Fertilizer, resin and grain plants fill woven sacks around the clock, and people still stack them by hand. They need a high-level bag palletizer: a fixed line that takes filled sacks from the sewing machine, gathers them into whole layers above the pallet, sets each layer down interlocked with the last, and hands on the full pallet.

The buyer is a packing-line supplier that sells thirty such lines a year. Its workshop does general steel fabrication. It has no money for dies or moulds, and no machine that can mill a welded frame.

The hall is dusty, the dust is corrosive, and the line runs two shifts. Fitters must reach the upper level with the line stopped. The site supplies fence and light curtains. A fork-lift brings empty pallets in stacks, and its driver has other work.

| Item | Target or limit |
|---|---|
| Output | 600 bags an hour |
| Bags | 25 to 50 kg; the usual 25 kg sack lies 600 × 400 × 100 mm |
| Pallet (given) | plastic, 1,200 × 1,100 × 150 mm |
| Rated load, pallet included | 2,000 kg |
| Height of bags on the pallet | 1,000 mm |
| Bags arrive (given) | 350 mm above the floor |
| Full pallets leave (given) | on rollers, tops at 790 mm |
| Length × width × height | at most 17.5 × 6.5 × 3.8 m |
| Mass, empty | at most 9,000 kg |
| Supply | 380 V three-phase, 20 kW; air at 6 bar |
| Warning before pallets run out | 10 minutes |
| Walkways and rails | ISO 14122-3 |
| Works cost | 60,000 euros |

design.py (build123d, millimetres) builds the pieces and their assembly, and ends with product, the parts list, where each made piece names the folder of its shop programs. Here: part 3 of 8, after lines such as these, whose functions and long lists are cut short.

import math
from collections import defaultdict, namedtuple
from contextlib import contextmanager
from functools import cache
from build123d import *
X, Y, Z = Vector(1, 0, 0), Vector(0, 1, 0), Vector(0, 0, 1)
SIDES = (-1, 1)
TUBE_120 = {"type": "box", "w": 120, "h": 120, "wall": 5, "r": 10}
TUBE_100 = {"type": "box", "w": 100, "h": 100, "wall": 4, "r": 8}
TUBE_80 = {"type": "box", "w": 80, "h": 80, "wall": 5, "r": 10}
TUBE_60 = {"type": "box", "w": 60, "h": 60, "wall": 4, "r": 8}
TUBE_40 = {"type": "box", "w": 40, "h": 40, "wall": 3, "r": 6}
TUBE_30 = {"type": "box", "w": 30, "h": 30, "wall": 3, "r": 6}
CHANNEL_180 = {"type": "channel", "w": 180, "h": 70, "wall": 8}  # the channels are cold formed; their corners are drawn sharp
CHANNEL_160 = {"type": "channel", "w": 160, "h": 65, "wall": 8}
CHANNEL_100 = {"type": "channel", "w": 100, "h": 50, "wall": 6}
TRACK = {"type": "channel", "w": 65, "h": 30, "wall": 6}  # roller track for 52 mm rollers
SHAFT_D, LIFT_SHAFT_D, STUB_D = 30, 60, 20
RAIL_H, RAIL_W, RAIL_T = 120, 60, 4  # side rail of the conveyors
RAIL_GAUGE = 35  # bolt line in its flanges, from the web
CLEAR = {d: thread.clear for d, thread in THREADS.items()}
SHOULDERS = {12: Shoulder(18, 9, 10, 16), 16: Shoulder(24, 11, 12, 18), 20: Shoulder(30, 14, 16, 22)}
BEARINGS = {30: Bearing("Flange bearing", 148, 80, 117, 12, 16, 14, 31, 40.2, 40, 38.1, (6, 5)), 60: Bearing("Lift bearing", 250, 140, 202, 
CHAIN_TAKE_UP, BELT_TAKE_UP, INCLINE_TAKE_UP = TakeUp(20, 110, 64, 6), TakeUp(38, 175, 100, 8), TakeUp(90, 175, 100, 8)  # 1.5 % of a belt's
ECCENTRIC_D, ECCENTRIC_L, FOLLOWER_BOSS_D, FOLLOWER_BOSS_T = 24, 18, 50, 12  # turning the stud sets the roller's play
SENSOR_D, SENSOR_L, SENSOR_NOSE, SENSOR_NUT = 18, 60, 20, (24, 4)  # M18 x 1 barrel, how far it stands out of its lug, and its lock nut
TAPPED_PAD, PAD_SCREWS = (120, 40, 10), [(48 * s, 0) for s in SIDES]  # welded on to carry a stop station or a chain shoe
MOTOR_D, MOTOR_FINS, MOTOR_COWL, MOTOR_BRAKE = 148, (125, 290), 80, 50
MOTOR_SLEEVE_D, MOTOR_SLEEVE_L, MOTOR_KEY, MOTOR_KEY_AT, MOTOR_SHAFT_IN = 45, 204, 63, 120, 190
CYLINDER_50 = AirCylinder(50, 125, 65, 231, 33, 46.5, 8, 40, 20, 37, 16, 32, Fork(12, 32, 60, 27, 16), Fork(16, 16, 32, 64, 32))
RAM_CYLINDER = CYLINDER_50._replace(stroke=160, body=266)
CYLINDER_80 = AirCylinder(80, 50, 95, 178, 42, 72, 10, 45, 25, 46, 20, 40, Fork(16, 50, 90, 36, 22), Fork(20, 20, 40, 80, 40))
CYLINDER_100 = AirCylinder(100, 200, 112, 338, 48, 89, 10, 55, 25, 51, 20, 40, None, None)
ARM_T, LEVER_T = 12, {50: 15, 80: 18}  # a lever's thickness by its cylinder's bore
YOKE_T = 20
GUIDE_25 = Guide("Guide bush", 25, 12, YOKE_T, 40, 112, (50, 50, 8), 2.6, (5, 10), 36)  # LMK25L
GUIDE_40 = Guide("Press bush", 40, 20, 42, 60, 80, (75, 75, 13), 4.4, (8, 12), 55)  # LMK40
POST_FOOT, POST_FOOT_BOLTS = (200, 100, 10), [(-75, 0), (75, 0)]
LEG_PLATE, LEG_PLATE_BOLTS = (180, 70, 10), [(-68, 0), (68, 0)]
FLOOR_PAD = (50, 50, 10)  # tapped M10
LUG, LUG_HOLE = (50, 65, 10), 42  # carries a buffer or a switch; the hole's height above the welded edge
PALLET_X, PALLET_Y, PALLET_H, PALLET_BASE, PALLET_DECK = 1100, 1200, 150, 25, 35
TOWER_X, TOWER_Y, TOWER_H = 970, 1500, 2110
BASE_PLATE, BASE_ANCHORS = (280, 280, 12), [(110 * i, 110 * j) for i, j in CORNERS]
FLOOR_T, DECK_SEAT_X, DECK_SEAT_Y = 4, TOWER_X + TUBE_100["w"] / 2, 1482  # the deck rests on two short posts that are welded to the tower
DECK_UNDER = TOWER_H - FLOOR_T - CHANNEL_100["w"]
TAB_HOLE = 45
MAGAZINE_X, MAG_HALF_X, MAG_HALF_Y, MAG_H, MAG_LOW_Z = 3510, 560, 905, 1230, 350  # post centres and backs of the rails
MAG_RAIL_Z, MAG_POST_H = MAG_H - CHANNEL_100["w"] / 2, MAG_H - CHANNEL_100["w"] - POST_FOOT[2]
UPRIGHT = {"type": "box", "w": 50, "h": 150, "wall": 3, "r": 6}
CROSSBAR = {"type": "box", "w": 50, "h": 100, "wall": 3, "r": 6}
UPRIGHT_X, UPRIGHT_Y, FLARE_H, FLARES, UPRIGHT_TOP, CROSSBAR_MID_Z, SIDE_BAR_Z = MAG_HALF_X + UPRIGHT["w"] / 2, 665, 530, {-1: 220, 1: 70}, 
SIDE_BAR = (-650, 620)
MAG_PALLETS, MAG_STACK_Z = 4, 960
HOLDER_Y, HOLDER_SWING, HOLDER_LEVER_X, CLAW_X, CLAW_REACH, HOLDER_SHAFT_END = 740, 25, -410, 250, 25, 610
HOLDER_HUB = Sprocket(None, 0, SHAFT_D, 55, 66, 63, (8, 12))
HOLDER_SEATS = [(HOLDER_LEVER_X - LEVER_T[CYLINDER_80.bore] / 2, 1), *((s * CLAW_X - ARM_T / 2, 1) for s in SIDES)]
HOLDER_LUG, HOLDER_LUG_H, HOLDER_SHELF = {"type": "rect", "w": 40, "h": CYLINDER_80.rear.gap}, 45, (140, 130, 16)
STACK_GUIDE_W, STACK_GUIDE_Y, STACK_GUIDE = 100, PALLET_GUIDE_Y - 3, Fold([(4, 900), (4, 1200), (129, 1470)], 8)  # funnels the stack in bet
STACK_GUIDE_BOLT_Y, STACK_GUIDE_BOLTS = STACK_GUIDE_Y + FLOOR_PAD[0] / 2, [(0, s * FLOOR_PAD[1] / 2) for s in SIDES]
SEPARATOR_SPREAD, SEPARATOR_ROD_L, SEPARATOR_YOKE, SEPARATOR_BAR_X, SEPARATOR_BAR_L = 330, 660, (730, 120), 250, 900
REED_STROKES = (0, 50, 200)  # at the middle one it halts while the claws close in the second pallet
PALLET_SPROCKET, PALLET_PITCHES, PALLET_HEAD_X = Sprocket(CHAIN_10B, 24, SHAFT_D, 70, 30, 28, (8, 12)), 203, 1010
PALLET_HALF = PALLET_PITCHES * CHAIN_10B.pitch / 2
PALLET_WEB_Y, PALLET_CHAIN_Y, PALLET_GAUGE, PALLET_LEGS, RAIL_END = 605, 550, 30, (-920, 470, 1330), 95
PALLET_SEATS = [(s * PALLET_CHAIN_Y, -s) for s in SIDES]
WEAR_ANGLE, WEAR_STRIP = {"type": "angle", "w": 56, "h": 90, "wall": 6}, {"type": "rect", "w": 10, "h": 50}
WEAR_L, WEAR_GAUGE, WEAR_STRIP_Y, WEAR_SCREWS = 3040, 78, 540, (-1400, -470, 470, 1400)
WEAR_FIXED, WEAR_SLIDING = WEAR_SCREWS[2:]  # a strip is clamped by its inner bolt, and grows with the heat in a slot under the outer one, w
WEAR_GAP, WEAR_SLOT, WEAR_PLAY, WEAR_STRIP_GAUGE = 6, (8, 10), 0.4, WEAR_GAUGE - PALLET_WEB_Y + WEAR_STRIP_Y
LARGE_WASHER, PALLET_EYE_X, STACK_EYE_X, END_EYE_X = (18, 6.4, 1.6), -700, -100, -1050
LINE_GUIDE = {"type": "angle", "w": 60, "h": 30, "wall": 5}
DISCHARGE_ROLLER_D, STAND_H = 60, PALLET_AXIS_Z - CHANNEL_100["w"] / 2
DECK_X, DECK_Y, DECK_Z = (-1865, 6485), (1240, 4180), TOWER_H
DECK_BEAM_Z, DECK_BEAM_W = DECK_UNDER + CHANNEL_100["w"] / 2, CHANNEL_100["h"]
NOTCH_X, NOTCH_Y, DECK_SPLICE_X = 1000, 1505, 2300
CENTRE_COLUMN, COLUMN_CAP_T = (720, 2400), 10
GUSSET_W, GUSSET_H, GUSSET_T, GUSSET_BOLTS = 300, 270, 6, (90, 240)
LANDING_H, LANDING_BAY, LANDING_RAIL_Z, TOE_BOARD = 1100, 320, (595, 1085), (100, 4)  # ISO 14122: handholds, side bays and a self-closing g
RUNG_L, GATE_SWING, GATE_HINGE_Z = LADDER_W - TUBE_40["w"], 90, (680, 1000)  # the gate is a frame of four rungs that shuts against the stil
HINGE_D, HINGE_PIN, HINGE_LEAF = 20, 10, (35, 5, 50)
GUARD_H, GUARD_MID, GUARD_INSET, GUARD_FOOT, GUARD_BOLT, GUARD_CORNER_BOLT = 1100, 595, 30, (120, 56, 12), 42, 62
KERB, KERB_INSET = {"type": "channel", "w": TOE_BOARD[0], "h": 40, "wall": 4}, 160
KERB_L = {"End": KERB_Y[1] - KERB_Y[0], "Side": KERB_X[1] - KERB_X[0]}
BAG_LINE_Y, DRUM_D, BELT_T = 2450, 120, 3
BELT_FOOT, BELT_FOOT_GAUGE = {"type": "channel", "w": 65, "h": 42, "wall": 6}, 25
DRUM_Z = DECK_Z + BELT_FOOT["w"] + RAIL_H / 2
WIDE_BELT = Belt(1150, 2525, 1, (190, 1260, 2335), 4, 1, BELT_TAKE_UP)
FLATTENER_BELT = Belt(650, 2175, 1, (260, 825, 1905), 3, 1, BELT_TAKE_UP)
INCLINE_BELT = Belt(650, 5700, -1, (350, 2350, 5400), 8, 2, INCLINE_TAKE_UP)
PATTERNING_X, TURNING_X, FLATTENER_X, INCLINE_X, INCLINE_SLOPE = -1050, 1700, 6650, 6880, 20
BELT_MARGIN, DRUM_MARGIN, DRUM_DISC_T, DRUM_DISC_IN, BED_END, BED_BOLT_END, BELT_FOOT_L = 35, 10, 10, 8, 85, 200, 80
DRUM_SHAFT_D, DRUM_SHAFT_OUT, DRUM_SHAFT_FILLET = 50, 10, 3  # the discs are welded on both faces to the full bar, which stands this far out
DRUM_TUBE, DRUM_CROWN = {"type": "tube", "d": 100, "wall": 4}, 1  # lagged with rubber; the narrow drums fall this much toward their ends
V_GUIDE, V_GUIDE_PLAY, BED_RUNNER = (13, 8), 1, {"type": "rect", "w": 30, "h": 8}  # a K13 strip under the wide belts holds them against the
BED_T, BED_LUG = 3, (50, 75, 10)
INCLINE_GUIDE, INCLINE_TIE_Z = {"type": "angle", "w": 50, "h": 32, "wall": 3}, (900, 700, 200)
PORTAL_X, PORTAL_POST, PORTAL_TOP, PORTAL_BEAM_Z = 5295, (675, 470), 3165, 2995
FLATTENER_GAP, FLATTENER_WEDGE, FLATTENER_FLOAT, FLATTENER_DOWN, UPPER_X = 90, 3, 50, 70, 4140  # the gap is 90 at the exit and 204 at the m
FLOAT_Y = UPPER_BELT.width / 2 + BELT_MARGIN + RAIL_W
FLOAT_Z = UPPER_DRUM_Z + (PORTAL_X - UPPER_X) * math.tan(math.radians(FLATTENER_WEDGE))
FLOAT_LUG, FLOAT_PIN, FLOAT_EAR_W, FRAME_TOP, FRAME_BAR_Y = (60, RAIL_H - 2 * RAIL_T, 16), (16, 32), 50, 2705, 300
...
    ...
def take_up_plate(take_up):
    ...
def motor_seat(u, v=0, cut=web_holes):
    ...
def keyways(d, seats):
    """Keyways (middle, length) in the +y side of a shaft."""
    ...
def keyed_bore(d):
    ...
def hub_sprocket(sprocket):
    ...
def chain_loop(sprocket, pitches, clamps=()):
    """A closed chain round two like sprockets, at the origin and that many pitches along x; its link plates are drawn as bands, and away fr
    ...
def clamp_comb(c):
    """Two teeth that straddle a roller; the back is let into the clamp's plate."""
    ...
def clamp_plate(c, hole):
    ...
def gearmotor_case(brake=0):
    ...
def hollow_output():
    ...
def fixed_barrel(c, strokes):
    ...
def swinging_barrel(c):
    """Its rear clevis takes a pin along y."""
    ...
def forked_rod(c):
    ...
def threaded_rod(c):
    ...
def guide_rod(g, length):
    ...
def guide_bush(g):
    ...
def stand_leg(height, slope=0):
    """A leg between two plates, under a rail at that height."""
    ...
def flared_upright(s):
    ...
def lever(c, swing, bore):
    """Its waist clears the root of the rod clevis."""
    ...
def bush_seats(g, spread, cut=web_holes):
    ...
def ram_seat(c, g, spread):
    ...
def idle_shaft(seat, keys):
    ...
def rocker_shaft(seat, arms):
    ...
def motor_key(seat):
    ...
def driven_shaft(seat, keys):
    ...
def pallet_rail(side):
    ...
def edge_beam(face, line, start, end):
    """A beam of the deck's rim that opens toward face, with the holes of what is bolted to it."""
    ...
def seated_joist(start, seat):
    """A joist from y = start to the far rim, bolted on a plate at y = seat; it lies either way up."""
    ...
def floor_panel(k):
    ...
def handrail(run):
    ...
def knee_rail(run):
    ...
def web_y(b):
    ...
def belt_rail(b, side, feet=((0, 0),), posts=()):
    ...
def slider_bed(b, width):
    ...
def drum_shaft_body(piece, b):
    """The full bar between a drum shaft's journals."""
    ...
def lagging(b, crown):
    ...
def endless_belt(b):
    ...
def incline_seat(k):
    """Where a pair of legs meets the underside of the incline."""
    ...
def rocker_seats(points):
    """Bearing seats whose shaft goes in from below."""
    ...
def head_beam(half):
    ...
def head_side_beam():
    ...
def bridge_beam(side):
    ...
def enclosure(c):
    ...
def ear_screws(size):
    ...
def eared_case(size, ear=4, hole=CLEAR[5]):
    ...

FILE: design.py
def make_magazine_low_side_rail():
    with BuildPart() as piece:
        bar(CHANNEL_100, 2 * MAG_HALF_X - TUBE_100["w"])
    return piece.part


def make_magazine_low_cross_rail():
    with BuildPart() as piece:
        bar(CHANNEL_100, 2 * MAG_HALF_Y - TUBE_100["w"])
    return piece.part


def make_magazine_side_rail():
    with BuildPart() as piece:
        bar(CHANNEL_100, 2 * MAG_HALF_X + TUBE_100["w"])
    return piece.part


def make_magazine_cross_rail():
    with BuildPart() as piece:
        bar(CHANNEL_100, 2 * MAG_HALF_Y)
        bearing_seat([(s * HOLDER_Y, 0) for s in SIDES])
        web_holes(CLEAR[10], [(s * STACK_GUIDE_BOLT_Y, v) for s in SIDES for u, v in STACK_GUIDE_BOLTS])
    return piece.part


def make_front_flare():
    with BuildPart() as piece:
        flared_upright(-1)
    return piece.part


def make_back_flare():
    with BuildPart() as piece:
        flared_upright(1)
    return piece.part


def make_magazine_upright():
    with BuildPart() as piece:
        bar(UPRIGHT, 0, UPRIGHT_TOP - CROSSBAR["h"] - MAG_H - FLARE_H)
    return piece.part


def make_magazine_mullion():
    with BuildPart() as piece:
        bar(UPRIGHT, 0, UPRIGHT_TOP - 1.5 * CROSSBAR["h"] - CROSSBAR_MID_Z)
    return piece.part


def make_magazine_top_bar():
    with BuildPart() as piece:
        bar(CROSSBAR, 2 * UPRIGHT_Y + UPRIGHT["h"])
    return piece.part


def make_magazine_middle_bar():
    with BuildPart() as piece:
        bar(CROSSBAR, 2 * UPRIGHT_Y - UPRIGHT["h"])
    return piece.part


def make_magazine_back_bar():
    with BuildPart() as piece:
        bar(CROSSBAR, -MAG_HALF_X - FLARES[-1], MAG_HALF_X + FLARES[1])
    return piece.part


def make_magazine_side_bar():
    with BuildPart() as piece:
        bar(TUBE_40, *SIDE_BAR)
    return piece.part


def make_stack_guide():
    with BuildPart() as piece:
        folded(STACK_GUIDE, STACK_GUIDE_W)
    return piece.part


def make_holder_shaft():
    with BuildPart() as piece:
        rounds(SHAFT_D, -HOLDER_SHAFT_END, HOLDER_SHAFT_END)
        keyways(SHAFT_D, sprocket_keys(HOLDER_HUB, HOLDER_SEATS))
    return piece.part


def make_holder_hub():
    with BuildPart() as piece:
        rounds(HOLDER_HUB.hub, 0, HOLDER_HUB.long)
        chamfer(piece.edges().filter_by(GeomType.CIRCLE), 1)
        keyed_bore(SHAFT_D)
        rounds(HOLDER_HUB.screw[0], 0, HOLDER_HUB.hub, [(0, HOLDER_HUB.long - HOLDER_HUB.screw[0])], Plane.YZ, Mode.SUBTRACT)
    return piece.part


def make_holder_claw():
    with BuildPart() as piece:
        side, seat = HOLDER_Y - PALLET_Y / 2, MAG_STACK_Z + PALLET_H - PALLET_DECK - MAG_RAIL_Z
        toe = [(side - 10, seat + 45), (side - 10, seat, 6), (side + CLAW_REACH, seat), (side + CLAW_REACH, seat - 15), (side - 30, seat - 35, 10)]
        shaped_plate([(-42, 42, 30), (42, 42, 30), *toe, (-42, -42, 20)], ARM_T)
        holes(HOLDER_HUB.hub + 0.3)
    return piece.part


def make_holder_lever():
    with BuildPart() as piece:
        lever(CYLINDER_80, HOLDER_SWING, HOLDER_HUB.hub)
    return piece.part


def make_holder_shelf():
    with BuildPart() as piece:
        plate(*HOLDER_SHELF)
    return piece.part


def make_holder_lug():
    with BuildPart() as piece:
        bar(HOLDER_LUG, 4 - CYLINDER_80.rear.throat, HOLDER_LUG_H)
        web_holes(CYLINDER_80.rear.pin, [(0, 0)])
    return piece.part


def make_eye_lug():
    with BuildPart() as piece:
        bar(EYE_LUG, -CYLINDER_50.rear.pin - 2, EYE_LUG_H)
        web_holes(CYLINDER_50.rear.pin, [(0, EYE_OFFSET)])
    return piece.part


def make_holder_cylinder():  # its check valves keep the claws shut when the air is dumped
    with BuildPart() as piece:
        swinging_barrel(CYLINDER_80)
    return piece.part


def make_holder_piston_rod():
    with BuildPart() as piece:
        forked_rod(CYLINDER_80)
    return piece.part


def make_separator_beam():
    with BuildPart() as piece:
        bar(CHANNEL_160, 2 * MAG_HALF_X + TUBE_100["w"])
        ram_seat(CYLINDER_100, GUIDE_25, SEPARATOR_SPREAD)
    return piece.part


def make_separator_cylinder():
    with BuildPart() as piece:
        fixed_barrel(CYLINDER_100, REED_STROKES)
    return piece.part


def make_separator_piston_rod():
    with BuildPart() as piece:
        threaded_rod(CYLINDER_100)
    return piece.part


def make_separator_guide_rod():
    with BuildPart() as piece:
        guide_rod(GUIDE_25, SEPARATOR_ROD_L)
    return piece.part


def make_separator_yoke():
    with BuildPart() as piece:
        plate(*SEPARATOR_YOKE, YOKE_T, r=10)
        holes(CYLINDER_100.thread)
        holes(GUIDE_25.stud, [(s * SEPARATOR_SPREAD, 0) for s in SIDES])
    return piece.part


def make_separator_bar():
    with BuildPart() as piece:
        bar(TUBE_40, SEPARATOR_BAR_L)
    return piece.part


def make_near_pallet_rail():
    with BuildPart() as piece:
        pallet_rail(-1)
        bearing_seat([(-PALLET_HALF, 0)])
    return piece.part


def make_far_pallet_rail():
    with BuildPart() as piece:
        pallet_rail(1)
        motor_seat(PALLET_HALF)
    return piece.part


def make_pallet_line_leg():
    with BuildPart() as piece:
        stand_leg(STAND_H)
    return piece.part


def make_pallet_line_tie():
    with BuildPart() as piece:
        bar(TUBE_60, 2 * (PALLET_WEB_Y + PALLET_GAUGE) - TUBE_60["h"])
    return piece.part


def make_line_guide():
    with BuildPart() as piece:
        bar(LINE_GUIDE, 2 * (PALLET_HALF + RAIL_END))
        web_holes(SENSOR_D + 6, [(s * PALLET_EYE_X, LUG_HOLE) for s in SIDES])
    return piece.part


def make_wear_angle():
    with BuildPart() as piece:
        bar(WEAR_ANGLE, WEAR_L)
        flange_holes(6, WEAR_GAUGE, WEAR_SCREWS, 0)
    return piece.part


def make_wear_strip():
    with BuildPart() as piece:
        bar(WEAR_STRIP, WEAR_GAP / 2, WEAR_L / 2)
        flange_holes(CLEAR[6], WEAR_STRIP_GAUGE, [WEAR_FIXED], 0)
        slots(*WEAR_SLOT, [(WEAR_STRIP_GAUGE, WEAR_SLIDING)], Plane.YZ, 90)
    return piece.part


def make_large_washer():
    with BuildPart() as piece:
        rounds(LARGE_WASHER[0], 0, LARGE_WASHER[2])
        holes(LARGE_WASHER[1])
    return piece.part


def make_pallet_drive_shaft():
    with BuildPart() as piece:
        driven_shaft(PALLET_WEB_Y + CHANNEL_100["wall"], sprocket_keys(PALLET_SPROCKET, PALLET_SEATS))
    return piece.part

def make_pallet_idle_shaft():
    with BuildPart() as piece:
        idle_shaft(PALLET_WEB_Y + CHANNEL_100["wall"] + CHAIN_TAKE_UP.t, sprocket_keys(PALLET_SPROCKET, PALLET_SEATS))
    return piece.part


def make_pallet_sprocket():
    with BuildPart() as piece:
        hub_sprocket(PALLET_SPROCKET)
    return piece.part


def make_pallet_chain():
    with BuildPart() as piece:
        chain_loop(PALLET_SPROCKET, PALLET_PITCHES)
    return piece.part


def make_deck_column():
    with BuildPart() as piece:
        bar(TUBE_120, 0, DECK_UNDER - COLUMN_CAP_T - BASE_PLATE[2])
    return piece.part


def make_centre_column():
    with BuildPart() as piece:
        bar(TUBE_100, 0, DECK_UNDER - 2 * POST_FOOT[2])
    return piece.part


def make_column_cap():
    with BuildPart() as piece:
        plate(TUBE_120["w"], TUBE_120["h"], COLUMN_CAP_T, r=TUBE_120["r"])
    return piece.part


def make_corner_gusset():
    with BuildPart() as piece:
        shaped_plate([(0, 0), (GUSSET_W, 0), (GUSSET_W, -CHANNEL_100["w"]), (TUBE_120["w"], -GUSSET_H), (0, -GUSSET_H)], GUSSET_T)
        holes(CLEAR[12], [(u, -CHANNEL_100["w"] / 2) for u in GUSSET_BOLTS])
    return piece.part


def make_side_gusset():
    with BuildPart() as piece:
        half = [(GUSSET_W - TUBE_120["w"] / 2, 0), (GUSSET_W - TUBE_120["w"] / 2, -CHANNEL_100["w"]), (TUBE_120["w"] / 2, -GUSSET_H)]
        shaped_plate(half + [(-u, v) for u, v in half[::-1]], GUSSET_T)
        holes(CLEAR[12], [(s * (GUSSET_BOLTS[1] - TUBE_120["w"] / 2), -CHANNEL_100["w"] / 2) for s in SIDES])
    return piece.part


def make_deck_head_beam():
    with BuildPart() as piece:
        edge_beam(X, DECK_X[0], *DECK_Y)
    return piece.part


def make_deck_tail_beam():
    with BuildPart() as piece:
        edge_beam(-X, DECK_X[1], *DECK_Y)
    return piece.part


def make_deck_near_head_beam():
    with BuildPart() as piece:
        edge_beam(Y, DECK_Y[0], DECK_X[0] + DECK_BEAM_W, -NOTCH_X - DECK_BEAM_W)
    return piece.part


def make_deck_near_tail_beam():
    with BuildPart() as piece:
        edge_beam(Y, DECK_Y[0], NOTCH_X + DECK_BEAM_W, DECK_X[1] - DECK_BEAM_W)
    return piece.part


def make_deck_far_head_beam():
    with BuildPart() as piece:
        edge_beam(-Y, DECK_Y[1], DECK_X[0] + DECK_BEAM_W, DECK_SPLICE_X)
    return piece.part


def make_deck_far_tail_beam():
    with BuildPart() as piece:
        edge_beam(-Y, DECK_Y[1], DECK_SPLICE_X, DECK_X[1] - DECK_BEAM_W)
    return piece.part


def make_notch_joist():
    with BuildPart() as piece:
        seated_joist(DECK_Y[0], DECK_SEAT_Y)
    return piece.part


def make_centre_joist():
    with BuildPart() as piece:
        seated_joist(NOTCH_Y + DECK_BEAM_W, CENTRE_COLUMN[1])
    return piece.part


def make_notch_beam():
    with BuildPart() as piece:
        bar(CHANNEL_100, 2 * NOTCH_X)
    return piece.part


def make_joist():
    with BuildPart() as piece:
        bar(CHANNEL_100, DECK_Y[1] - DECK_Y[0] - 2 * DECK_BEAM_W)
    return piece.part


def make_short_joist():
    with BuildPart() as piece:
        bar(CHANNEL_100, DECK_Y[1] - NOTCH_Y - 2 * DECK_BEAM_W)
    return piece.part


def make_floor_panel_a():
    with BuildPart() as piece:
        floor_panel(0)
    return piece.part


def make_floor_panel_b():
    with BuildPart() as piece:
        floor_panel(1)
    return piece.part


def make_floor_panel_c():
    with BuildPart() as piece:
        floor_panel(2)
    return piece.part


def make_floor_panel_d():
    with BuildPart() as piece:
        floor_panel(3)
    return piece.part


def make_floor_panel_e():
    with BuildPart() as piece:
        floor_panel(4)
    return piece.part


def make_floor_panel_f():
    with BuildPart() as piece:
        floor_panel(5)
    return piece.part


def make_floor_panel_g():
    with BuildPart() as piece:
        floor_panel(6)
    return piece.part


def make_floor_pad():
    with BuildPart() as piece:
        plate(*FLOOR_PAD, r=5)
        holes(10)
    return piece.part


def make_end_kerb():
    with BuildPart() as piece:
        bar(KERB, KERB_L["End"])
    return piece.part


def make_side_kerb():
    with BuildPart() as piece:
        bar(KERB, KERB_L["Side"])
    return piece.part


def make_ladder_stile():
    with BuildPart() as piece:
        bar(TUBE_40, 0, DECK_Z + LANDING_H - LEG_PLATE[2])
    return piece.part


def make_ladder_rung():
    with BuildPart() as piece:
        bar(TUBE_30, RUNG_L)
    return piece.part


def make_landing_post():
    with BuildPart() as piece:
        bar(TUBE_40, 0, LANDING_H)
    return piece.part


def make_landing_rail():
    with BuildPart() as piece:
        bar(TUBE_30, LANDING_BAY - TUBE_40["w"])
    return piece.part


def make_toe_board():
    with BuildPart() as piece:
        plate(LANDING_BAY - TUBE_40["w"], *TOE_BOARD)
    return piece.part


def make_gate_hinge():
    with BuildPart() as piece:
        w, t, h = HINGE_LEAF
        rounds(HINGE_D, -h, 0)
        block(t, w, -h, 0, ((HINGE_D - t) / 2, w / 2))
        rounds(HINGE_PIN, 0, h + 4)
        rounds(HINGE_D - 2, h + 0.2, h + 4)
        block(HINGE_D + 2, 2 * t, -h / 2, 0, (-HINGE_D / 2 - 1, 0))  # the stop
        block(HINGE_D / 2, 2 * t, 0, h / 2, (-0.75 * HINGE_D - 2, 0))
    return piece.part


def make_gate_hinge_leaf():
    with BuildPart() as piece:
        w, t, h = HINGE_LEAF
        rounds(HINGE_D - 1, 0, h)
        block(t, w, 0, h, ((HINGE_D - t) / 2, -w / 2))
        holes(HINGE_PIN + 0.2)
    return piece.part


def make_guard_post():
    with BuildPart() as piece:
        bar(TUBE_30, 0, GUARD_H - GUARD_FOOT[2] - TUBE_30["h"])
    return piece.part


def make_guard_foot():
    with BuildPart() as piece:
        plate(*GUARD_FOOT, r=8)
        holes(CLEAR[10], [(s * GUARD_BOLT, 0) for s in SIDES])
    return piece.part


def make_guard_corner_foot():
    with BuildPart() as piece:
        half, leg = GUARD_FOOT[1] / 2, GUARD_CORNER_BOLT + 18
        shaped_plate([(-half, -half, 8), (leg, -half, 8), (leg, half), (half, leg), (-half, leg, 8)], GUARD_FOOT[2])
        holes(CLEAR[10], [(GUARD_CORNER_BOLT, 0), (0, GUARD_CORNER_BOLT)])
    return piece.part


def make_end_handrail():
    with BuildPart() as piece:
        handrail("End")
    return piece.part


def make_end_knee_rail():
    with BuildPart() as piece:
        knee_rail("End")
    return piece.part


def make_corner_handrail():
    with BuildPart() as piece:
        handrail("Corner")
    return piece.part


def make_far_head_handrail():
    with BuildPart() as piece:
        handrail("Far head")
    return piece.part


def make_far_head_knee_rail():
    with BuildPart() as piece:
        knee_rail("Far head")
    return piece.part


def make_far_tail_handrail():
    with BuildPart() as piece:
        handrail("Far tail")
    return piece.part


def make_far_tail_knee_rail():
    with BuildPart() as piece:
        knee_rail("Far tail")
    return piece.part


def make_near_head_handrail():
    with BuildPart() as piece:
        handrail("Near head")
    return piece.part


def make_near_head_knee_rail():
    with BuildPart() as piece:
        knee_rail("Near head")
    return piece.part


def make_near_tail_handrail():
    with BuildPart() as piece:
        handrail("Near tail")
    return piece.part


def make_turning_motor_rail():  # the patterning belt has the same two rails
    with BuildPart() as piece:
        belt_rail(WIDE_BELT, 1, posts=[x - TURNING_X for x in TURNER_POST_X])
    return piece.part


def make_turning_plain_rail():
    with BuildPart() as piece:
        belt_rail(WIDE_BELT, -1, posts=[x - TURNING_X for x in TURNER_POST_X])
    return piece.part


def make_flattener_motor_rail():
    with BuildPart() as piece:
        belt_rail(FLATTENER_BELT, 1)
    return piece.part


def make_flattener_plain_rail():
    with BuildPart() as piece:
        belt_rail(FLATTENER_BELT, -1)
    return piece.part


def make_incline_motor_rail():
    with BuildPart() as piece:
        belt_rail(INCLINE_BELT, -1, LEG_PLATE_BOLTS)
    return piece.part


def make_incline_plain_rail():
    with BuildPart() as piece:
        belt_rail(INCLINE_BELT, 1, LEG_PLATE_BOLTS)
    return piece.part


def make_take_up_plate():
    with BuildPart() as piece:
        take_up_plate(BELT_TAKE_UP)
    return piece.part


def make_incline_take_up_plate():
    with BuildPart() as piece:
        take_up_plate(INCLINE_TAKE_UP)
    return piece.part


def make_wide_bed():  # one on each side of the belt's guide strip
    with BuildPart() as piece:
        slider_bed(WIDE_BELT, web_y(WIDE_BELT) - 1 - V_GUIDE[0] / 2 - V_GUIDE_PLAY)
    return piece.part


def make_bed_runner():
    with BuildPart() as piece:
        bar(BED_RUNNER, WIDE_BELT.span - 2 * BED_END - 10)
    return piece.part


def make_flattener_bed():
    with BuildPart() as piece:
        slider_bed(FLATTENER_BELT, 2 * (web_y(FLATTENER_BELT) - 1))
    return piece.part


def make_incline_bed():
    with BuildPart() as piece:
        slider_bed(INCLINE_BELT, 2 * (web_y(INCLINE_BELT) - 1))
    return piece.part


def make_wide_bed_rib():
    with BuildPart() as piece:
        bar(TUBE_40, 2 * (web_y(WIDE_BELT) - BED_LUG[2]))
    return piece.part


def make_narrow_bed_rib():
    with BuildPart() as piece:
        bar(TUBE_40, 2 * (web_y(FLATTENER_BELT) - BED_LUG[2]))
    return piece.part


def make_bed_lug():
    with BuildPart() as piece:
        plate(*BED_LUG, r=4, centre=(0, DRUM_D / 2 - BED_T - BED_LUG[1] / 2))
        holes(10)
    return piece.part


def make_wide_drum():
    with BuildPart() as piece:
        bar(DRUM_TUBE, WIDE_BELT.width + 2 * DRUM_MARGIN)
    return piece.part


def make_narrow_drum():
    with BuildPart() as piece:
        bar(DRUM_TUBE, FLATTENER_BELT.width + 2 * DRUM_MARGIN)
    return piece.part


def make_wide_lagging():
    with BuildPart() as piece:
        w, h = V_GUIDE[0] + 2 * V_GUIDE_PLAY, V_GUIDE[1] + V_GUIDE_PLAY / 2
        lagging(WIDE_BELT, 0)
        with BuildSketch():
            Circle(DRUM_D)
            Circle(DRUM_D / 2 - h, mode=Mode.SUBTRACT)
        extrude(amount=w / 2, both=True, mode=Mode.SUBTRACT)
    return piece.part


def make_narrow_lagging():
    with BuildPart() as piece:
        lagging(FLATTENER_BELT, DRUM_CROWN)
    return piece.part


def make_drum_disc():
    with BuildPart() as piece:
        rounds(DRUM_TUBE["d"] - 2 * DRUM_TUBE["wall"] - 0.3, 0, DRUM_DISC_T)
        holes(DRUM_SHAFT_D + 0.3)
    return piece.part


def make_wide_drive_shaft():
    with BuildPart() as piece:
        driven_shaft(web_y(WIDE_BELT) + RAIL_T, [])
        drum_shaft_body(piece, WIDE_BELT)
    return piece.part


def make_wide_tail_shaft():
    with BuildPart() as piece:
        idle_shaft(web_y(WIDE_BELT) + RAIL_T + BELT_TAKE_UP.t, [])
        drum_shaft_body(piece, WIDE_BELT)
    return piece.part


def make_narrow_drive_shaft():
    with BuildPart() as piece:
        driven_shaft(web_y(FLATTENER_BELT) + RAIL_T, [])
        drum_shaft_body(piece, FLATTENER_BELT)
    return piece.part


def make_narrow_tail_shaft():
    with BuildPart() as piece:
        idle_shaft(web_y(FLATTENER_BELT) + RAIL_T + BELT_TAKE_UP.t, [])
        drum_shaft_body(piece, FLATTENER_BELT)
    return piece.part


def make_belt_foot():
    with BuildPart() as piece:
        bar(BELT_FOOT, BELT_FOOT_L)
        flange_holes(CLEAR[10], BELT_FOOT_GAUGE, [0], 0)
    return piece.part


def make_wide_belt():  # its guide strip's flanks are drawn upright
    with BuildPart() as piece:
        endless_belt(WIDE_BELT)
        with BuildSketch(), Locations((WIDE_BELT.span / 2, 0)):
            SlotCenterToCenter(WIDE_BELT.span, DRUM_D + BELT_T)
            SlotCenterToCenter(WIDE_BELT.span, DRUM_D - 2 * V_GUIDE[1], mode=Mode.SUBTRACT)
        extrude(amount=V_GUIDE[0] / 2, both=True)
    return piece.part


def make_flattener_belt():
    with BuildPart() as piece:
        endless_belt(FLATTENER_BELT)
    return piece.part


def make_incline_belt():
    with BuildPart() as piece:
        endless_belt(INCLINE_BELT)
    return piece.part


def make_belt_gearmotor():
    with BuildPart() as piece:
        gearmotor_case()
    return piece.part


def make_belt_gearmotor_output():
    with BuildPart() as piece:
        hollow_output()
    return piece.part


def make_incline_tall_leg():
    with BuildPart() as piece:
        stand_leg(incline_seat(0).Z, INCLINE_SLOPE)
    return piece.part


def make_incline_middle_leg():
    with BuildPart() as piece:
        stand_leg(incline_seat(1).Z, INCLINE_SLOPE)
    return piece.part


def make_incline_short_leg():
    with BuildPart() as piece:
        stand_leg(incline_seat(2).Z, INCLINE_SLOPE)
    return piece.part


def make_incline_tie():
    with BuildPart() as piece:
        bar(TUBE_60, 2 * (web_y(INCLINE_BELT) + RAIL_GAUGE) - TUBE_60["h"])
    return piece.part


def make_incline_guide():
    with BuildPart() as piece:
        bar(INCLINE_GUIDE, INCLINE_BELT.span)
    return piece.part


def make_portal_post():
    with BuildPart() as piece:
        bar(TUBE_80, 0, PORTAL_TOP - CHANNEL_100["h"] - DECK_Z - POST_FOOT[2])
    return piece.part


def make_portal_short_post():
    with BuildPart() as piece:
        bar(TUBE_80, 0, PORTAL_BEAM_Z + CHANNEL_100["w"] / 2 - DECK_Z - POST_FOOT[2])
    return piece.part


def make_portal_end_beam():
    with BuildPart() as piece:
        bar(CHANNEL_100, 2 * PORTAL_POST[1] - TUBE_80["w"])
    return piece.part


def make_portal_top_beam():
    with BuildPart() as piece:
        bar(CROSSBAR, 2 * PORTAL_POST[1] + TUBE_80["w"])
    return piece.part


def make_screw_beam():
    with BuildPart() as piece:
        bar(CHANNEL_100, 2 * (PORTAL_POST[1] - TURNER_BEAM_INSET))
        bearing_seat([(0, 0)])
    return piece.part


def make_flattener_hanger():
    with BuildPart() as piece:
        bar(CHANNEL_100, 2 * (FLOAT_Y + SHOE_PLAY))
        web_holes(CLEAR[HEIGHT_SCREW_D], [(0, 0)])
        web_holes(CLEAR[10], [(s * y, x - SCREW_X) for x, y in SHOE_BOLTS for s in SIDES])
    return piece.part


def make_float_ear():  # a thick bag lifts the belt in these slots, against its weight
    with BuildPart() as piece:
        top = FRAME_TOP - FLOAT_Z
        right = [(FLOAT_EAR_W / 2, -FLOAT_EAR_W / 2, 10), (CHANNEL_100["w"] / 2, top - CHANNEL_100["h"]), (CHANNEL_100["w"] / 2, top)]
        shaped_plate(right + [(-x, *rest) for x, *rest in right[::-1]], SHOE_T)
        slots(FLOAT_PIN[0] + 0.5, FLATTENER_FLOAT - 0.5, [(0, FLATTENER_FLOAT / 2)], angle=90)
    return piece.part


def make_float_lug():
    with BuildPart() as piece:
        plate(*FLOAT_LUG, r=6, centre=(0, SCREW_X * math.sin(math.radians(FLATTENER_WEDGE))))
        holes(SHOULDERS[FLOAT_PIN[0]].thread)
    return piece.part


def make_flattener_shoe():  # slides on the inner corner of a portal post
    with BuildPart() as piece:
        (x, y), half, inner = PORTAL_POST, TUBE_80["w"] / 2 + SHOE_PLAY, web_y(FLATTENER_BELT) + 5
        start = SCREW_X - CHANNEL_100["w"] / 2 - 10 - x
        shaped_plate([(start, inner - y, 5), (0, inner - y, 5), (0, -half), (-half, -half, 5), (-half, 0), (start, 0, 5)], SHOE_T)
        holes(CLEAR[10], [(u - x, v - y) for u, v in SHOE_BOLTS])
    return piece.part


def make_height_screw():
    with BuildPart() as piece:
        rounds(HEIGHT_SCREW_D, -HEIGHT_SCREW_L, 0)
    return piece.part


def make_height_nut():
    with BuildPart() as piece:
        d, head, length = HEIGHT_NUT
        rounds(SHAFT_D, head - length, 0)
        rounds(d, 0, head)
        chamfer(piece.edges().group_by(Axis.Z)[0] + piece.edges().group_by(Axis.Z)[-1], 1)
        holes(HEIGHT_SCREW_D)
    return piece.part


def make_handwheel():
    with BuildPart() as piece:
        Torus(HANDWHEEL_D / 2 - 11, 11)
        with PolarLocations(HANDWHEEL_D / 4, 3, 60):
            Box(HANDWHEEL_D / 2 - 20, 18, 10)
        Cylinder(HANDWHEEL_HUB / 2, HANDWHEEL_H)
        holes(HEIGHT_NUT[0])
        rounds(8, 0, HANDWHEEL_HUB / 2 + 1, plane=Plane.YZ, mode=Mode.SUBTRACT)
    return piece.part


def make_turner_post():
    with BuildPart() as piece:
        bar(TUBE_80, 0, TURNER_TOP - CHANNEL_100["w"] - DRUM_Z - RAIL_H / 2 - POST_FOOT[2])
    return piece.part


def make_turner_side_beam():
    with BuildPart() as piece:
        bar(CHANNEL_100, TURNER_POST_X[1] - TURNER_POST_X[0] + TUBE_80["w"])
    return piece.part


def make_turner_cross_beam():
    with BuildPart() as piece:
        bar(CHANNEL_100, 2 * (TURNER_POST_Y - TURNER_BEAM_INSET))
    return piece.part


def make_turner_plate():
    with BuildPart() as piece:
        plate(*TURNER_PLATE, r=10)
        motor_seat(0, cut=holes)
        holes(12, [(0, s * BEARINGS[SHAFT_D].bolts / 2) for s in SIDES])
    return piece.part


def make_turner_spindle():  # hollow for the head's hose and lead
    with BuildPart() as piece:
        bar(SPINDLE_TUBE, ROCKER_ROOF - TURNER_TOP - TURNER_PLATE[2], SPINDLE_SHOULDER)
        bar({"type": "tube", "d": SHAFT_D, "wall": SPINDLE_WALL}, SPINDLE_SHOULDER, MOTOR_SLEEVE_L + SPINDLE_COLLAR[1] + SPINDLE_CAP[1])
        fillet(piece.edges().filter_by(GeomType.CIRCLE).sort_by_distance((SHAFT_D / 2, 0, SPINDLE_SHOULDER))[0], SPINDLE_FILLET)
        keyways(SHAFT_D, motor_key(0))
        flange_holes(COLLAR_SCREW[0] + 0.2, 0, [MOTOR_SLEEVE_L + SPINDLE_COLLAR[1] / 2], 0)
    return piece.part


def make_spindle_collar():  # carries the head's weight on two screws that reach into the spindle
    with BuildPart() as piece:
        rounds(SPINDLE_COLLAR[0], 0, SPINDLE_COLLAR[1])
        holes(SHAFT_D)
        flange_holes(COLLAR_SCREW[0], 0, [SPINDLE_COLLAR[1] / 2], 0)
    return piece.part


def make_spindle_cap():  # keeps the hoses off the bore's edge
    with BuildPart() as piece:
        d, skirt, t = SPINDLE_CAP
        rounds(d, 0, skirt + t)
        holes(SHAFT_D - 0.08, end=skirt)
        holes(SHAFT_D - 2 * SPINDLE_WALL - 0.4)
        fillet(piece.edges().group_by(Axis.Z)[-1], t / 2)
    return piece.part


def make_index_cross():  # an arm passes the switch every 90 degrees
    with BuildPart() as piece:
        across, arm, t = INDEX_DISC
        block(across, arm, 0, t)
        block(arm, across, 0, t)
        rounds(across / 2, 0, t)
        with BuildSketch(), PolarLocations(HOME_ARM_L / 2, 1, HOME_ANGLE):
            Rectangle(HOME_ARM_L, arm)
        extrude(amount=t)
        holes(SPINDLE_BODY_D + 0.3)
    return piece.part


def make_turner_roof():
    with BuildPart() as piece:
        plate(2 * (HEAD_CHEEK_X + CHEEK_T), 2 * (FLAP_Y + ROCKER_EAR[0]), CHEEK_T, r=5)
        holes(SPINDLE_BODY_D + 0.3)
        holes(ROOF_PASS_D, [(0, ROOF_PASS_Y)])
        slots(*ROOF_SLOT, [(s * ROOF_SLOT_X, 0) for s in SIDES], angle=90)
        holes(6, [(u, ROOF_VALVE_Y + v) for u, v in VALVE_BLOCK_SCREWS])
    return piece.part


def make_turner_cheek():
    with BuildPart() as piece:
        half, top = FLAP_Y + ROCKER_EAR[0], ROCKER_ROOF - ROCKER_Z
        shaped_plate([(-half, -ROCKER_EAR[1], 25), (half, -ROCKER_EAR[1], 25), (half, top), (-half, top)], CHEEK_T)
        rocker_seats([(s * FLAP_Y, 0) for s in SIDES])
    return piece.part


def make_flap_shaft():
    with BuildPart() as piece:
        rocker_shaft(HEAD_CHEEK_X + CHEEK_T, FLAP_ARM_X)
    return piece.part


def make_flap():
    with BuildPart() as piece:
        folded(BLADE, FLAP_L)
    return piece.part


def make_rocker_arm():
    with BuildPart() as piece:
        front = BLADE.line[0][0] + BLADE.t / 2
        shaped_plate([(front, -front, 22), (-front, -front, 22), (-front, -60), (0, -ROCKER_ARM_L), (front, -ROCKER_ARM_L)], ARM_T)
        holes(SHAFT_D + 0.3)
    return piece.part


def make_rocker_lever():
    with BuildPart() as piece:
        lever(CYLINDER_50, ROCKER_SWING, ROCKER_SHAFT_D)
    return piece.part


def make_rocker_cylinder():  # its check valves hold it when the air is dumped
    with BuildPart() as piece:
        swinging_barrel(CYLINDER_50)
    return piece.part


def make_rocker_piston_rod():
    with BuildPart() as piece:
        forked_rod(CYLINDER_50)
    return piece.part


def make_turner_gearmotor():
    with BuildPart() as piece:
        gearmotor_case(MOTOR_BRAKE)
    return piece.part


def make_turner_gearmotor_output():
    with BuildPart() as piece:
        hollow_output()
    return piece.part


def make_head_near_beam():
    with BuildPart() as piece:
        head_side_beam()
        motor_seat(-PLATE_DRIVE_X, PLATE_SHAFT_Z - HEAD_Z)
        take_up_seat(-PLATE_IDLE_X, PLATE_SHAFT_Z - HEAD_Z)
        web_holes(HEAD_PORT[2], [(-HEAD_PORT[0], HEAD_PORT[1] - HEAD_Z)])
        flange_holes(8, HEAD_GAUGE, [-x - u for x in SLOW_SWITCH_X for u, v in SWITCH_BRACKET_BOLTS], 1)
        web_holes(5, [(-JUNCTION_AT[0] - u, JUNCTION_AT[1] + v - HEAD_Z) for u, v in ear_screws(JUNCTION_BOX)])
        flange_holes(CLEAR[10], HEAD_GAUGE, [s * BRIDGE_POST_X + u for s in SIDES for u, v in POST_FOOT_BOLTS], 1)
    return piece.part


def make_head_far_beam():
    with BuildPart() as piece:
        head_side_beam()
        bearing_seat([(PLATE_DRIVE_X, PLATE_SHAFT_Z - HEAD_Z)])
        take_up_seat(PLATE_IDLE_X, PLATE_SHAFT_Z - HEAD_Z)
        web_holes(SENSOR_D, [(x, PLATE_BUFFER_Z - HEAD_Z) for x in PLATE_SWITCH_X])
        flange_holes(CLEAR[10], HEAD_GAUGE, [s * (TRANSFER_X + TRANSFER_CHEEK_T + TAB_HOLE) for s in SIDES], 1)
    return piece.part


def make_head_end_beam():
    with BuildPart() as piece:
        head_beam(HEAD_Y)
    return piece.part


def make_junction_box():
    with BuildPart() as piece:
        w, h, d = JUNCTION_BOX
        eared_case(JUNCTION_BOX)
        block(w + 3, h + 3, d - 10, d, r=4)  # lid
    return piece.part


def make_switch_bracket():
    with BuildPart() as piece:
        plate(*SWITCH_BRACKET, r=8, centre=(0, SWITCH_BRACKET[1] / 2 - HEAD_Y - SLOW_SWITCH_Y))
        holes(SENSOR_D)
        holes(CLEAR[8], SWITCH_BRACKET_BOLTS)
    return piece.part


def make_plate_track():
    with BuildPart() as piece:
        bar(TRACK, PLATE_TRACK_L)
    return piece.part


def make_plate_carrier():
    with BuildPart() as piece:
        bar(CARRIER, CARRIER_L)
        web_holes(ECCENTRIC_D, [(s * CARRIER_WHEEL_X, LAYER_TOP - LAYER_PLATE[2] - PLATE_TRACK_Z) for s in SIDES])
        flange_holes(8, CARRIER_Y - PLATE_SCREWS[1][1], [x for x, y in PLATE_SCREWS if y > 0], 0)
    return piece.part


def make_chain_lug():
    with BuildPart() as piece:
        w, h = CHAIN_CLAMP.size[:2]
        plate(w, h / 2 + CHAIN_REACH, CHAIN_LUG_T, centre=(0, (CHAIN_REACH - h / 2) / 2))
        holes(6, CHAIN_CLAMP.bolts)
    return piece.part


def make_chain_clamp():
    with BuildPart() as piece:
        clamp_plate(CHAIN_CLAMP, CLEAR[6])
    return piece.part


def make_chain_comb():
    with BuildPart() as piece:
        clamp_comb(CHAIN_CLAMP)
    return piece.part


def make_layer_plate():
    with BuildPart() as piece:
        plate(*LAYER_PLATE, r=5)
        slots(CLEAR[8], PLATE_SLOT, PLATE_SCREWS, angle=90)
    return piece.part


def make_layer_plate_rib():
    with BuildPart() as piece:
        bar(TUBE_30, PLATE_RIB_L)
    return piece.part


def make_plate_drive_shaft():
    with BuildPart() as piece:
        driven_shaft(HEAD_Y, sprocket_keys(PLATE_SPROCKET, PLATE_SEATS))
    return piece.part


def make_plate_idle_shaft():
    with BuildPart() as piece:
        idle_shaft(HEAD_Y + CHAIN_TAKE_UP.t, sprocket_keys(PLATE_SPROCKET, PLATE_SEATS))
    return piece.part


def make_plate_sprocket():
    with BuildPart() as piece:
        hub_sprocket(PLATE_SPROCKET)
    return piece.part


def make_plate_chain():
    with BuildPart() as piece:
        chain_loop(PLATE_SPROCKET, PLATE_PITCHES, PLATE_GRIP.values())
    return piece.part


def make_plate_gearmotor():  # a second one drives the pallet chains
    with BuildPart() as piece:
        gearmotor_case(MOTOR_BRAKE)
    return piece.part


def make_plate_gearmotor_output():
    with BuildPart() as piece:
        hollow_output()
    return piece.part


def make_shaft_cover():
    with BuildPart() as piece:
        folded(SHAFT_COVER, 2 * HEAD_Y)
        web_holes(CLEAR[10], [(s * (HEAD_Y - HEAD_GAUGE), COVER_BOLT) for s in SIDES])
    return piece.part


def make_squarer_bearer():
    with BuildPart() as piece:
        bar(TUBE_40, 2 * HEAD_Y)
    return piece.part


def make_squarer_cheek():
    with BuildPart() as piece:
        w, h, t = SQUARER_CHEEK
        shaped_plate([(0, 0), (w, 0, 10), (w, h, 10), (0, h, 10)], t)
        holes(SQUARER_TIE["d"] + 0.3, SQUARER_TIES)
    return piece.part


def make_squarer_tie():
    with BuildPart() as piece:
        bar(SQUARER_TIE, 2 * SQUARER_TIE_END)
    return piece.part


def make_tube_plug():
    with BuildPart() as piece:
        rounds(SQUARER_TIE["d"], 0, 5)
        chamfer(piece.edges().group_by(Axis.Z)[-1], 2)
        rounds(SQUARER_TIE["d"] - 2 * SQUARER_TIE["wall"] + 0.08, -12, 0)
    return piece.part

def make_squarer_beam():
    with BuildPart() as piece:
        bar(CHANNEL_100, 2 * SQUARER_Y)
        ram_seat(RAM_CYLINDER, GUIDE_25, SQUARER_SPREAD)
    return piece.part


def make_squarer_wall():
    with BuildPart() as piece:
        folded(SQUARER_WALL, SQUARER_WALL_L)
    return piece.part


def make_squarer_yoke():
    with BuildPart() as piece:
        plate(SQUARER_YOKE_W, SQUARER_WALL_H, YOKE_T)
        holes(CYLINDER_50.thread)
    return piece.part


def make_squarer_guide_yoke():
    with BuildPart() as piece:
        plate(SQUARER_YOKE_W, SQUARER_WALL_H, YOKE_T)
        holes(GUIDE_25.stud)
    return piece.part


def make_ram_cylinder():  # its check valves keep the press up when the air is dumped
    with BuildPart() as piece:
        fixed_barrel(RAM_CYLINDER, (0, RAM_CYLINDER.stroke))
    return piece.part


def make_ram_piston_rod():
    with BuildPart() as piece:
        threaded_rod(RAM_CYLINDER)
    return piece.part


def make_ram_guide_rod():
    with BuildPart() as piece:
        guide_rod(GUIDE_25, RAM_ROD_L)
    return piece.part


def make_transfer_plate():
    with BuildPart() as piece:
        plate(2 * TRANSFER_X, TRANSFER_Y[1] - TRANSFER_Y[0], TRANSFER_T)
    return piece.part


def make_transfer_rib():
    with BuildPart() as piece:
        bar(TUBE_30, 2 * TRANSFER_X)
    return piece.part


def make_transfer_cheek():
    with BuildPart() as piece:
        (y0, y1), top, under = TRANSFER_CHEEK_Y, TRANSFER_CHEEK_TOP - DECK_Z, HEAD_TOP - DECK_Z
        step, ribs = HEAD_Y + 10, under - TUBE_30["h"] - 5
        outline = [(y0, under), (step, under, 5), (step, ribs, 5), (TRANSFER_LEG_Y, ribs, 20), (TRANSFER_LEG_Y, 0), (y1, 0), (y1, top, 20), (y0, top, 20)]
        shaped_plate([(y - y1, *rest) for y, *rest in outline], TRANSFER_CHEEK_T)
        holes(CLEAR[8], [(y - y1, TRANSFER_ROLLER_Z - DECK_Z) for y in TRANSFER_ROLLER_Y])
    return piece.part


def make_transfer_flare():
    with BuildPart() as piece:
        folded(TRANSFER_FLARE, 0, TRANSFER_FLARE_Z[1] - TRANSFER_FLARE_Z[0])
    return piece.part


def make_transfer_roller():
    with BuildPart() as piece:
        rounds(TRANSFER_ROLLER_D, 5 - TRANSFER_X, TRANSFER_X - 5)
        holes(TRANSFER_AXLE_D + 0.2)
        holes(TRANSFER_ROLLER_D - 3, start=25 - TRANSFER_X, end=TRANSFER_X - 25)
    return piece.part


def make_transfer_roller_axle():
    with BuildPart() as piece:
        rounds(TRANSFER_AXLE_D, -TRANSFER_X, TRANSFER_X)
        holes(8, start=TRANSFER_X - 16)
        holes(8, end=16 - TRANSFER_X)
    return piece.part


def make_end_stop():
    with BuildPart() as piece:
        folded(END_STOP, END_STOP_Y[1] - END_STOP_Y[0])
    return piece.part


def make_end_stop_post():
    with BuildPart() as piece:
        bar(TUBE_40, 0, END_STOP_UNDER - DECK_Z - LEG_PLATE[2])
    return piece.part


def make_bridge_left_beam():
    with BuildPart() as piece:
        bridge_beam(-1)
        bearing_seat([(-PUSHER_DRIVE_Y, 0)])
    return piece.part


def make_bridge_right_beam():
    with BuildPart() as piece:
        bridge_beam(1)
        motor_seat(PUSHER_DRIVE_Y)
    return piece.part


def make_bridge_rib():
    with BuildPart() as piece:
        plate(*BRIDGE_RIB)
    return piece.part


def make_bridge_end_rib():
    with BuildPart() as piece:
        plate(*BRIDGE_RIB)
        holes(10, BRIDGE_END_BOLTS)
    return piece.part


def make_bridge_front_plate():
    with BuildPart() as piece:
        plate(2 * BRIDGE_X, CHANNEL_180["w"], BRIDGE_END_T, r=3)
    return piece.part


def make_bridge_back_plate():  # comes off to let the carriage in
    with BuildPart() as piece:
        plate(2 * BRIDGE_X, CHANNEL_180["w"], BRIDGE_END_T, r=3)
        holes(CLEAR[10], [(s * (BRIDGE_X - BRIDGE_RIB[0] / 2), v) for s in SIDES for u, v in BRIDGE_END_BOLTS])
    return piece.part


def make_bridge_front_foot():
    with BuildPart() as piece:
        plate(*POST_FOOT, r=5)
        holes(CLEAR[10], BRIDGE_FOOT_BOLTS)
    return piece.part


def make_bridge_front_post():
    with BuildPart() as piece:
        bar(TUBE_100, 0, SHORT_POST_H)
    return piece.part


def make_bridge_back_post():
    with BuildPart() as piece:
        bar(TUBE_100, 0, BRIDGE_UNDER - DECK_Z - POST_FOOT[2])
    return piece.part


def make_bridge_stay_post():
    with BuildPart() as piece:
        corner = PROP_ARM_Z - TOWER_H - POST_FOOT[2]
        bar(TUBE_100, 0, corner + TUBE_100["w"])
        mitre(corner, (-1, 0, 1))
    return piece.part


def make_bridge_stay_arm():
    with BuildPart() as piece:
        corner = PROP_X - BRIDGE_WEB_X - CHANNEL_180["wall"]
        bar(TUBE_100, 0, corner + TUBE_100["w"])
        mitre(corner, (0, -1, 1))
    return piece.part


def make_pusher_track():
    with BuildPart() as piece:
        bar(TRACK, PUSHER_TRACK_Y[1] - PUSHER_TRACK_Y[0])
    return piece.part


def make_switch_rail():
    with BuildPart() as piece:
        w, h, t = SWITCH_RAIL
        shaped_plate([(0, 0), (w, 0), (w, h, 8), (0, h, 8)], t)
        holes(SENSOR_D, [SWITCH_RAIL_HOLE])
        slots(SENSOR_D + 1, w - 130, [(w / 2 + 30, SWITCH_RAIL_HOLE[1])])
    return piece.part


def make_hose_bracket():
    with BuildPart() as piece:
        w, h, t = HOSE_BRACKET
        shaped_plate([(-w / 2, -h / 2, 10), (w / 2, -h / 2, 10), (w / 2, h / 2, 10), (-w / 8, h / 2, 10), (-w / 2, h / 4)], t)
        holes(40, [(w / 5, h / 2 - 50)])
    return piece.part


def make_cable_tray():
    with BuildPart() as piece:
        folded(TRAY, TRAY_Y[1] - TRAY_Y[0])
    return piece.part


def make_stop_wall():
    with BuildPart() as piece:
        folded(STOP_WALL, STOP_WALL_L)
    return piece.part


def make_stop_wall_rib():
    with BuildPart() as piece:
        half, depth = STOP_WALL_H / 2 - STOP_WALL.t, STOP_WALL.line[0][1]
        shaped_plate([(-half, STOP_WALL.t, 8), (half, STOP_WALL.t, 8), (half, depth), (-half, depth)], STOP_RIB_T)
    return piece.part


def make_stop_bracket():
    with BuildPart() as piece:
        reach, top = STOP_WALL_Y - STOP_WALL.t - BRIDGE_POST_Y[0] - TUBE_100["h"] / 2, STOP_WALL_H - 12
        shaped_plate([(0, 12), (reach, 12), (reach, top), (reach - 50, top), (reach - 70, 85, 60), (0, 75)], STOP_BRACKET_T)
    return piece.part


def make_pusher_drive_shaft():
    with BuildPart() as piece:
        driven_shaft(BRIDGE_WEB_X + CHANNEL_180["wall"], sprocket_keys(PUSHER_SPROCKET, PUSHER_SEATS))
    return piece.part


def make_pusher_idle_shaft():
    with BuildPart() as piece:
        idle_shaft(BRIDGE_WEB_X + CHANNEL_180["wall"] + CHAIN_TAKE_UP.t, sprocket_keys(PUSHER_SPROCKET, PUSHER_SEATS))
    return piece.part


def make_pusher_sprocket():
    with BuildPart() as piece:
        hub_sprocket(PUSHER_SPROCKET)
    return piece.part


def make_pusher_chain():
    with BuildPart() as piece:
        chain_loop(PUSHER_SPROCKET, PUSHER_PITCHES, [PUSHER_GRIP])
    return piece.part


def make_pusher_gearmotor():  # a second one drives the incline
    with BuildPart() as piece:
        gearmotor_case(MOTOR_BRAKE)
    return piece.part


def make_pusher_gearmotor_output():
    with BuildPart() as piece:
        hollow_output()
    return piece.part


def make_pusher_side_plate():
    with BuildPart() as piece:
        (low, high), front, back, ear = PUSHER_BAND, GANTRY_Y - GANTRY_CHEEK[0] / 2, BLADE_Y + ROCKER_EAR[0], ROCKER_Z - ROCKER_EAR[1]
        outline = [(front, low, 10), (BLADE_Y - ROCKER_EAR[0], low, 20), (BLADE_Y - ROCKER_EAR[0], ear, 25), (back, ear, 25), (back, high, 5),
                   (front + 2 * GANTRY_CHEEK[0], high), (front + GANTRY_CHEEK[0], GANTRY_Z), (front, GANTRY_Z)]
        shaped_plate([(y, z - BRIDGE_Z, *radius) for y, z, *radius in outline], CHEEK_T)
        rocker_seats([(BLADE_Y, ROCKER_Z - BRIDGE_Z)])
        holes(ECCENTRIC_D, [(y, 0) for y in PUSHER_WHEEL_Y])
        block(SIDE_ROLLER_NOTCH[0], 2 * SIDE_ROLLER_NOTCH[1], 0, CHEEK_T, [(y, high - BRIDGE_Z) for y in SIDE_ROLLER_Y], r=5, mode=Mode.SUBTRACT)
    return piece.part


def make_pusher_tie():
    with BuildPart() as piece:
        bar(TUBE_60, 2 * (PUSHER_X - CHEEK_T))
    return piece.part


def make_side_roller_lug():
    with BuildPart() as piece:
        plate(*SIDE_ROLLER_LUG, r=4)
        holes(ECCENTRIC_D)
    return piece.part


def make_chain_shoe():
    with BuildPart() as piece:
        bar(CHAIN_SHOE, CHAIN_SHOE_L + 2 * CHAIN_SHOE["h"])
        for s in SIDES:
            mitre(s * CHAIN_SHOE_L / 2, (0, 1, s))
        web_holes(CLEAR[6], [(v, u) for u, v in PAD_SCREWS])
    return piece.part


def make_gantry_beam():
    with BuildPart() as piece:
        bar(CHANNEL_160, 2 * GANTRY_X)
        ram_seat(RAM_CYLINDER, GUIDE_40, PRESS_SPREAD)
        web_holes(6, [(VALVE_BLOCK_X + u, v) for u, v in VALVE_BLOCK_SCREWS])
    return piece.part


def make_press_steady():
    with BuildPart() as piece:
        plate(2 * (PUSHER_X - CHEEK_T), STEADY_W, STEADY_T)
        block(STEADY_NOTCH, STEADY_W, 0, STEADY_T, (0, (STEADY_W - STEADY_NOTCH) / 2), r=5, mode=Mode.SUBTRACT)
        bush_seats(GUIDE_40, PRESS_SPREAD, holes)
    return piece.part


def make_buffer_foot():  # unbolts to let the carriage out
    with BuildPart() as piece:
        plate(*BUFFER_FOOT, r=4, centre=(0, BUFFER_FOOT[1] / 2 - 8))
        holes(CLEAR[10], BUFFER_FOOT_BOLTS)
    return piece.part


def make_drag_arm():  # carries the drag chain's moving end
    with BuildPart() as piece:
        plate(*DRAG_ARM)
    return piece.part


def make_gantry_cheek():
    with BuildPart() as piece:
        plate(*GANTRY_CHEEK, r=3)
    return piece.part


def make_blade_shaft():
    with BuildPart() as piece:
        rocker_shaft(PUSHER_X, BLADE_ARM_X)
    return piece.part


def make_blade():
    with BuildPart() as piece:
        folded(BLADE, BLADE_L)
    return piece.part


def make_press_guide_rod():
    with BuildPart() as piece:
        guide_rod(GUIDE_40, PRESS_ROD_L)
    return piece.part


def make_press_bush():
    with BuildPart() as piece:
        guide_bush(GUIDE_40)
    return piece.part


def make_press_yoke():
    with BuildPart() as piece:
        plate(*PRESS_YOKE, YOKE_T, r=10)
        holes(RAM_CYLINDER.thread)
        holes(CLEAR[GUIDE_40.stud], [(s * PRESS_SPREAD, 0) for s in SIDES])
    return piece.part


def make_press_rib():
    with BuildPart() as piece:
        top, span = GANTRY_Z - RAM_CYLINDER.body - RAM_CYLINDER.neck - RAM_CYLINDER.threaded - PRESS_OUT - PRESS_UNDER - PRESS_PAN_T - TUBE_40["h"], PRESS_Y[1] - PRESS_Y[0]
        yoke = GANTRY_Y - PRESS_Y[0]
        shaped_plate([(0, 0), (span, 0), (span, 12), (yoke + PRESS_YOKE[1] / 2 + 80, top), (yoke - 20, top), (yoke - 20, top - 30)], PRESS_RIB_T)
    return piece.part


def make_press_side():
    with BuildPart() as piece:
        bar(TUBE_40, PRESS_Y[1] - PRESS_Y[0] - 2 * TUBE_40["w"])
    return piece.part


def make_press_end():
    with BuildPart() as piece:
        bar(TUBE_40, 2 * PRESS_X)
    return piece.part


def make_press_pan():
    with BuildPart() as piece:
        plate(2 * PRESS_X, PRESS_Y[1] - PRESS_Y[0], PRESS_PAN_T, r=5)
    return piece.part


def make_carriage_valve_block():  # a second one rides on the turner's head
    with BuildPart() as piece:
        block(*VALVE_BLOCK[:2], 0, 8, r=4)
        block(VALVE_BLOCK[0], VALVE_BLOCK[1] - 40, 0, VALVE_BLOCK[2], r=4)
        holes(CLEAR[6], VALVE_BLOCK_SCREWS)
    return piece.part


def make_drive_cabinet():
    with BuildPart() as piece:
        c = DRIVE_CABINET
        enclosure(c)
        block(FAN_OPENING, 10, FAN_AT[1] - FAN_OPENING / 2, FAN_AT[1] + FAN_OPENING / 2, (FAN_AT[0], c.d), mode=Mode.SUBTRACT)
        back_screws = [(x - u, z + v) for (x, z), spots in ((FAN_AT, FAN_SCREWS), (RESISTOR_AT, ear_screws(RESISTOR))) for u, v in spots]
        rounds(CLEAR[5], -c.d, CABINET_WALL - c.d, back_screws, Plane.XZ, Mode.SUBTRACT)
        for z in range(*OUTLET_Z, LOUVRE_PITCH):
            block(10, OUTLET_W, z, z + LOUVRE, (-c.w / 2, c.d / 2), mode=Mode.SUBTRACT)
    return piece.part


def make_cabinet_fan():  # its filter mat isn't drawn
    with BuildPart() as piece:
        plate(*FAN, r=6)
        block(FAN_OPENING, FAN_OPENING, 0, FAN[2] - 3, mode=Mode.SUBTRACT)
        block(FAN_OPENING, LOUVRE, 0, FAN[2], [(0, LOUVRE_PITCH * k) for k in range(-7, 8)], mode=Mode.SUBTRACT)
        rounds(FAN_OPENING / 3, 10, FAN[2] / 2)
        block(FAN_OPENING, 10, FAN[2] / 2 - 5, FAN[2] / 2)
        with Locations((0, 0, 26)), PolarLocations(0.3 * FAN_OPENING, 7):
            Box(FAN_OPENING / 3, 30, 2, rotation=(50, 0, 0))
        holes(5, FAN_SCREWS, end=10)
    return piece.part
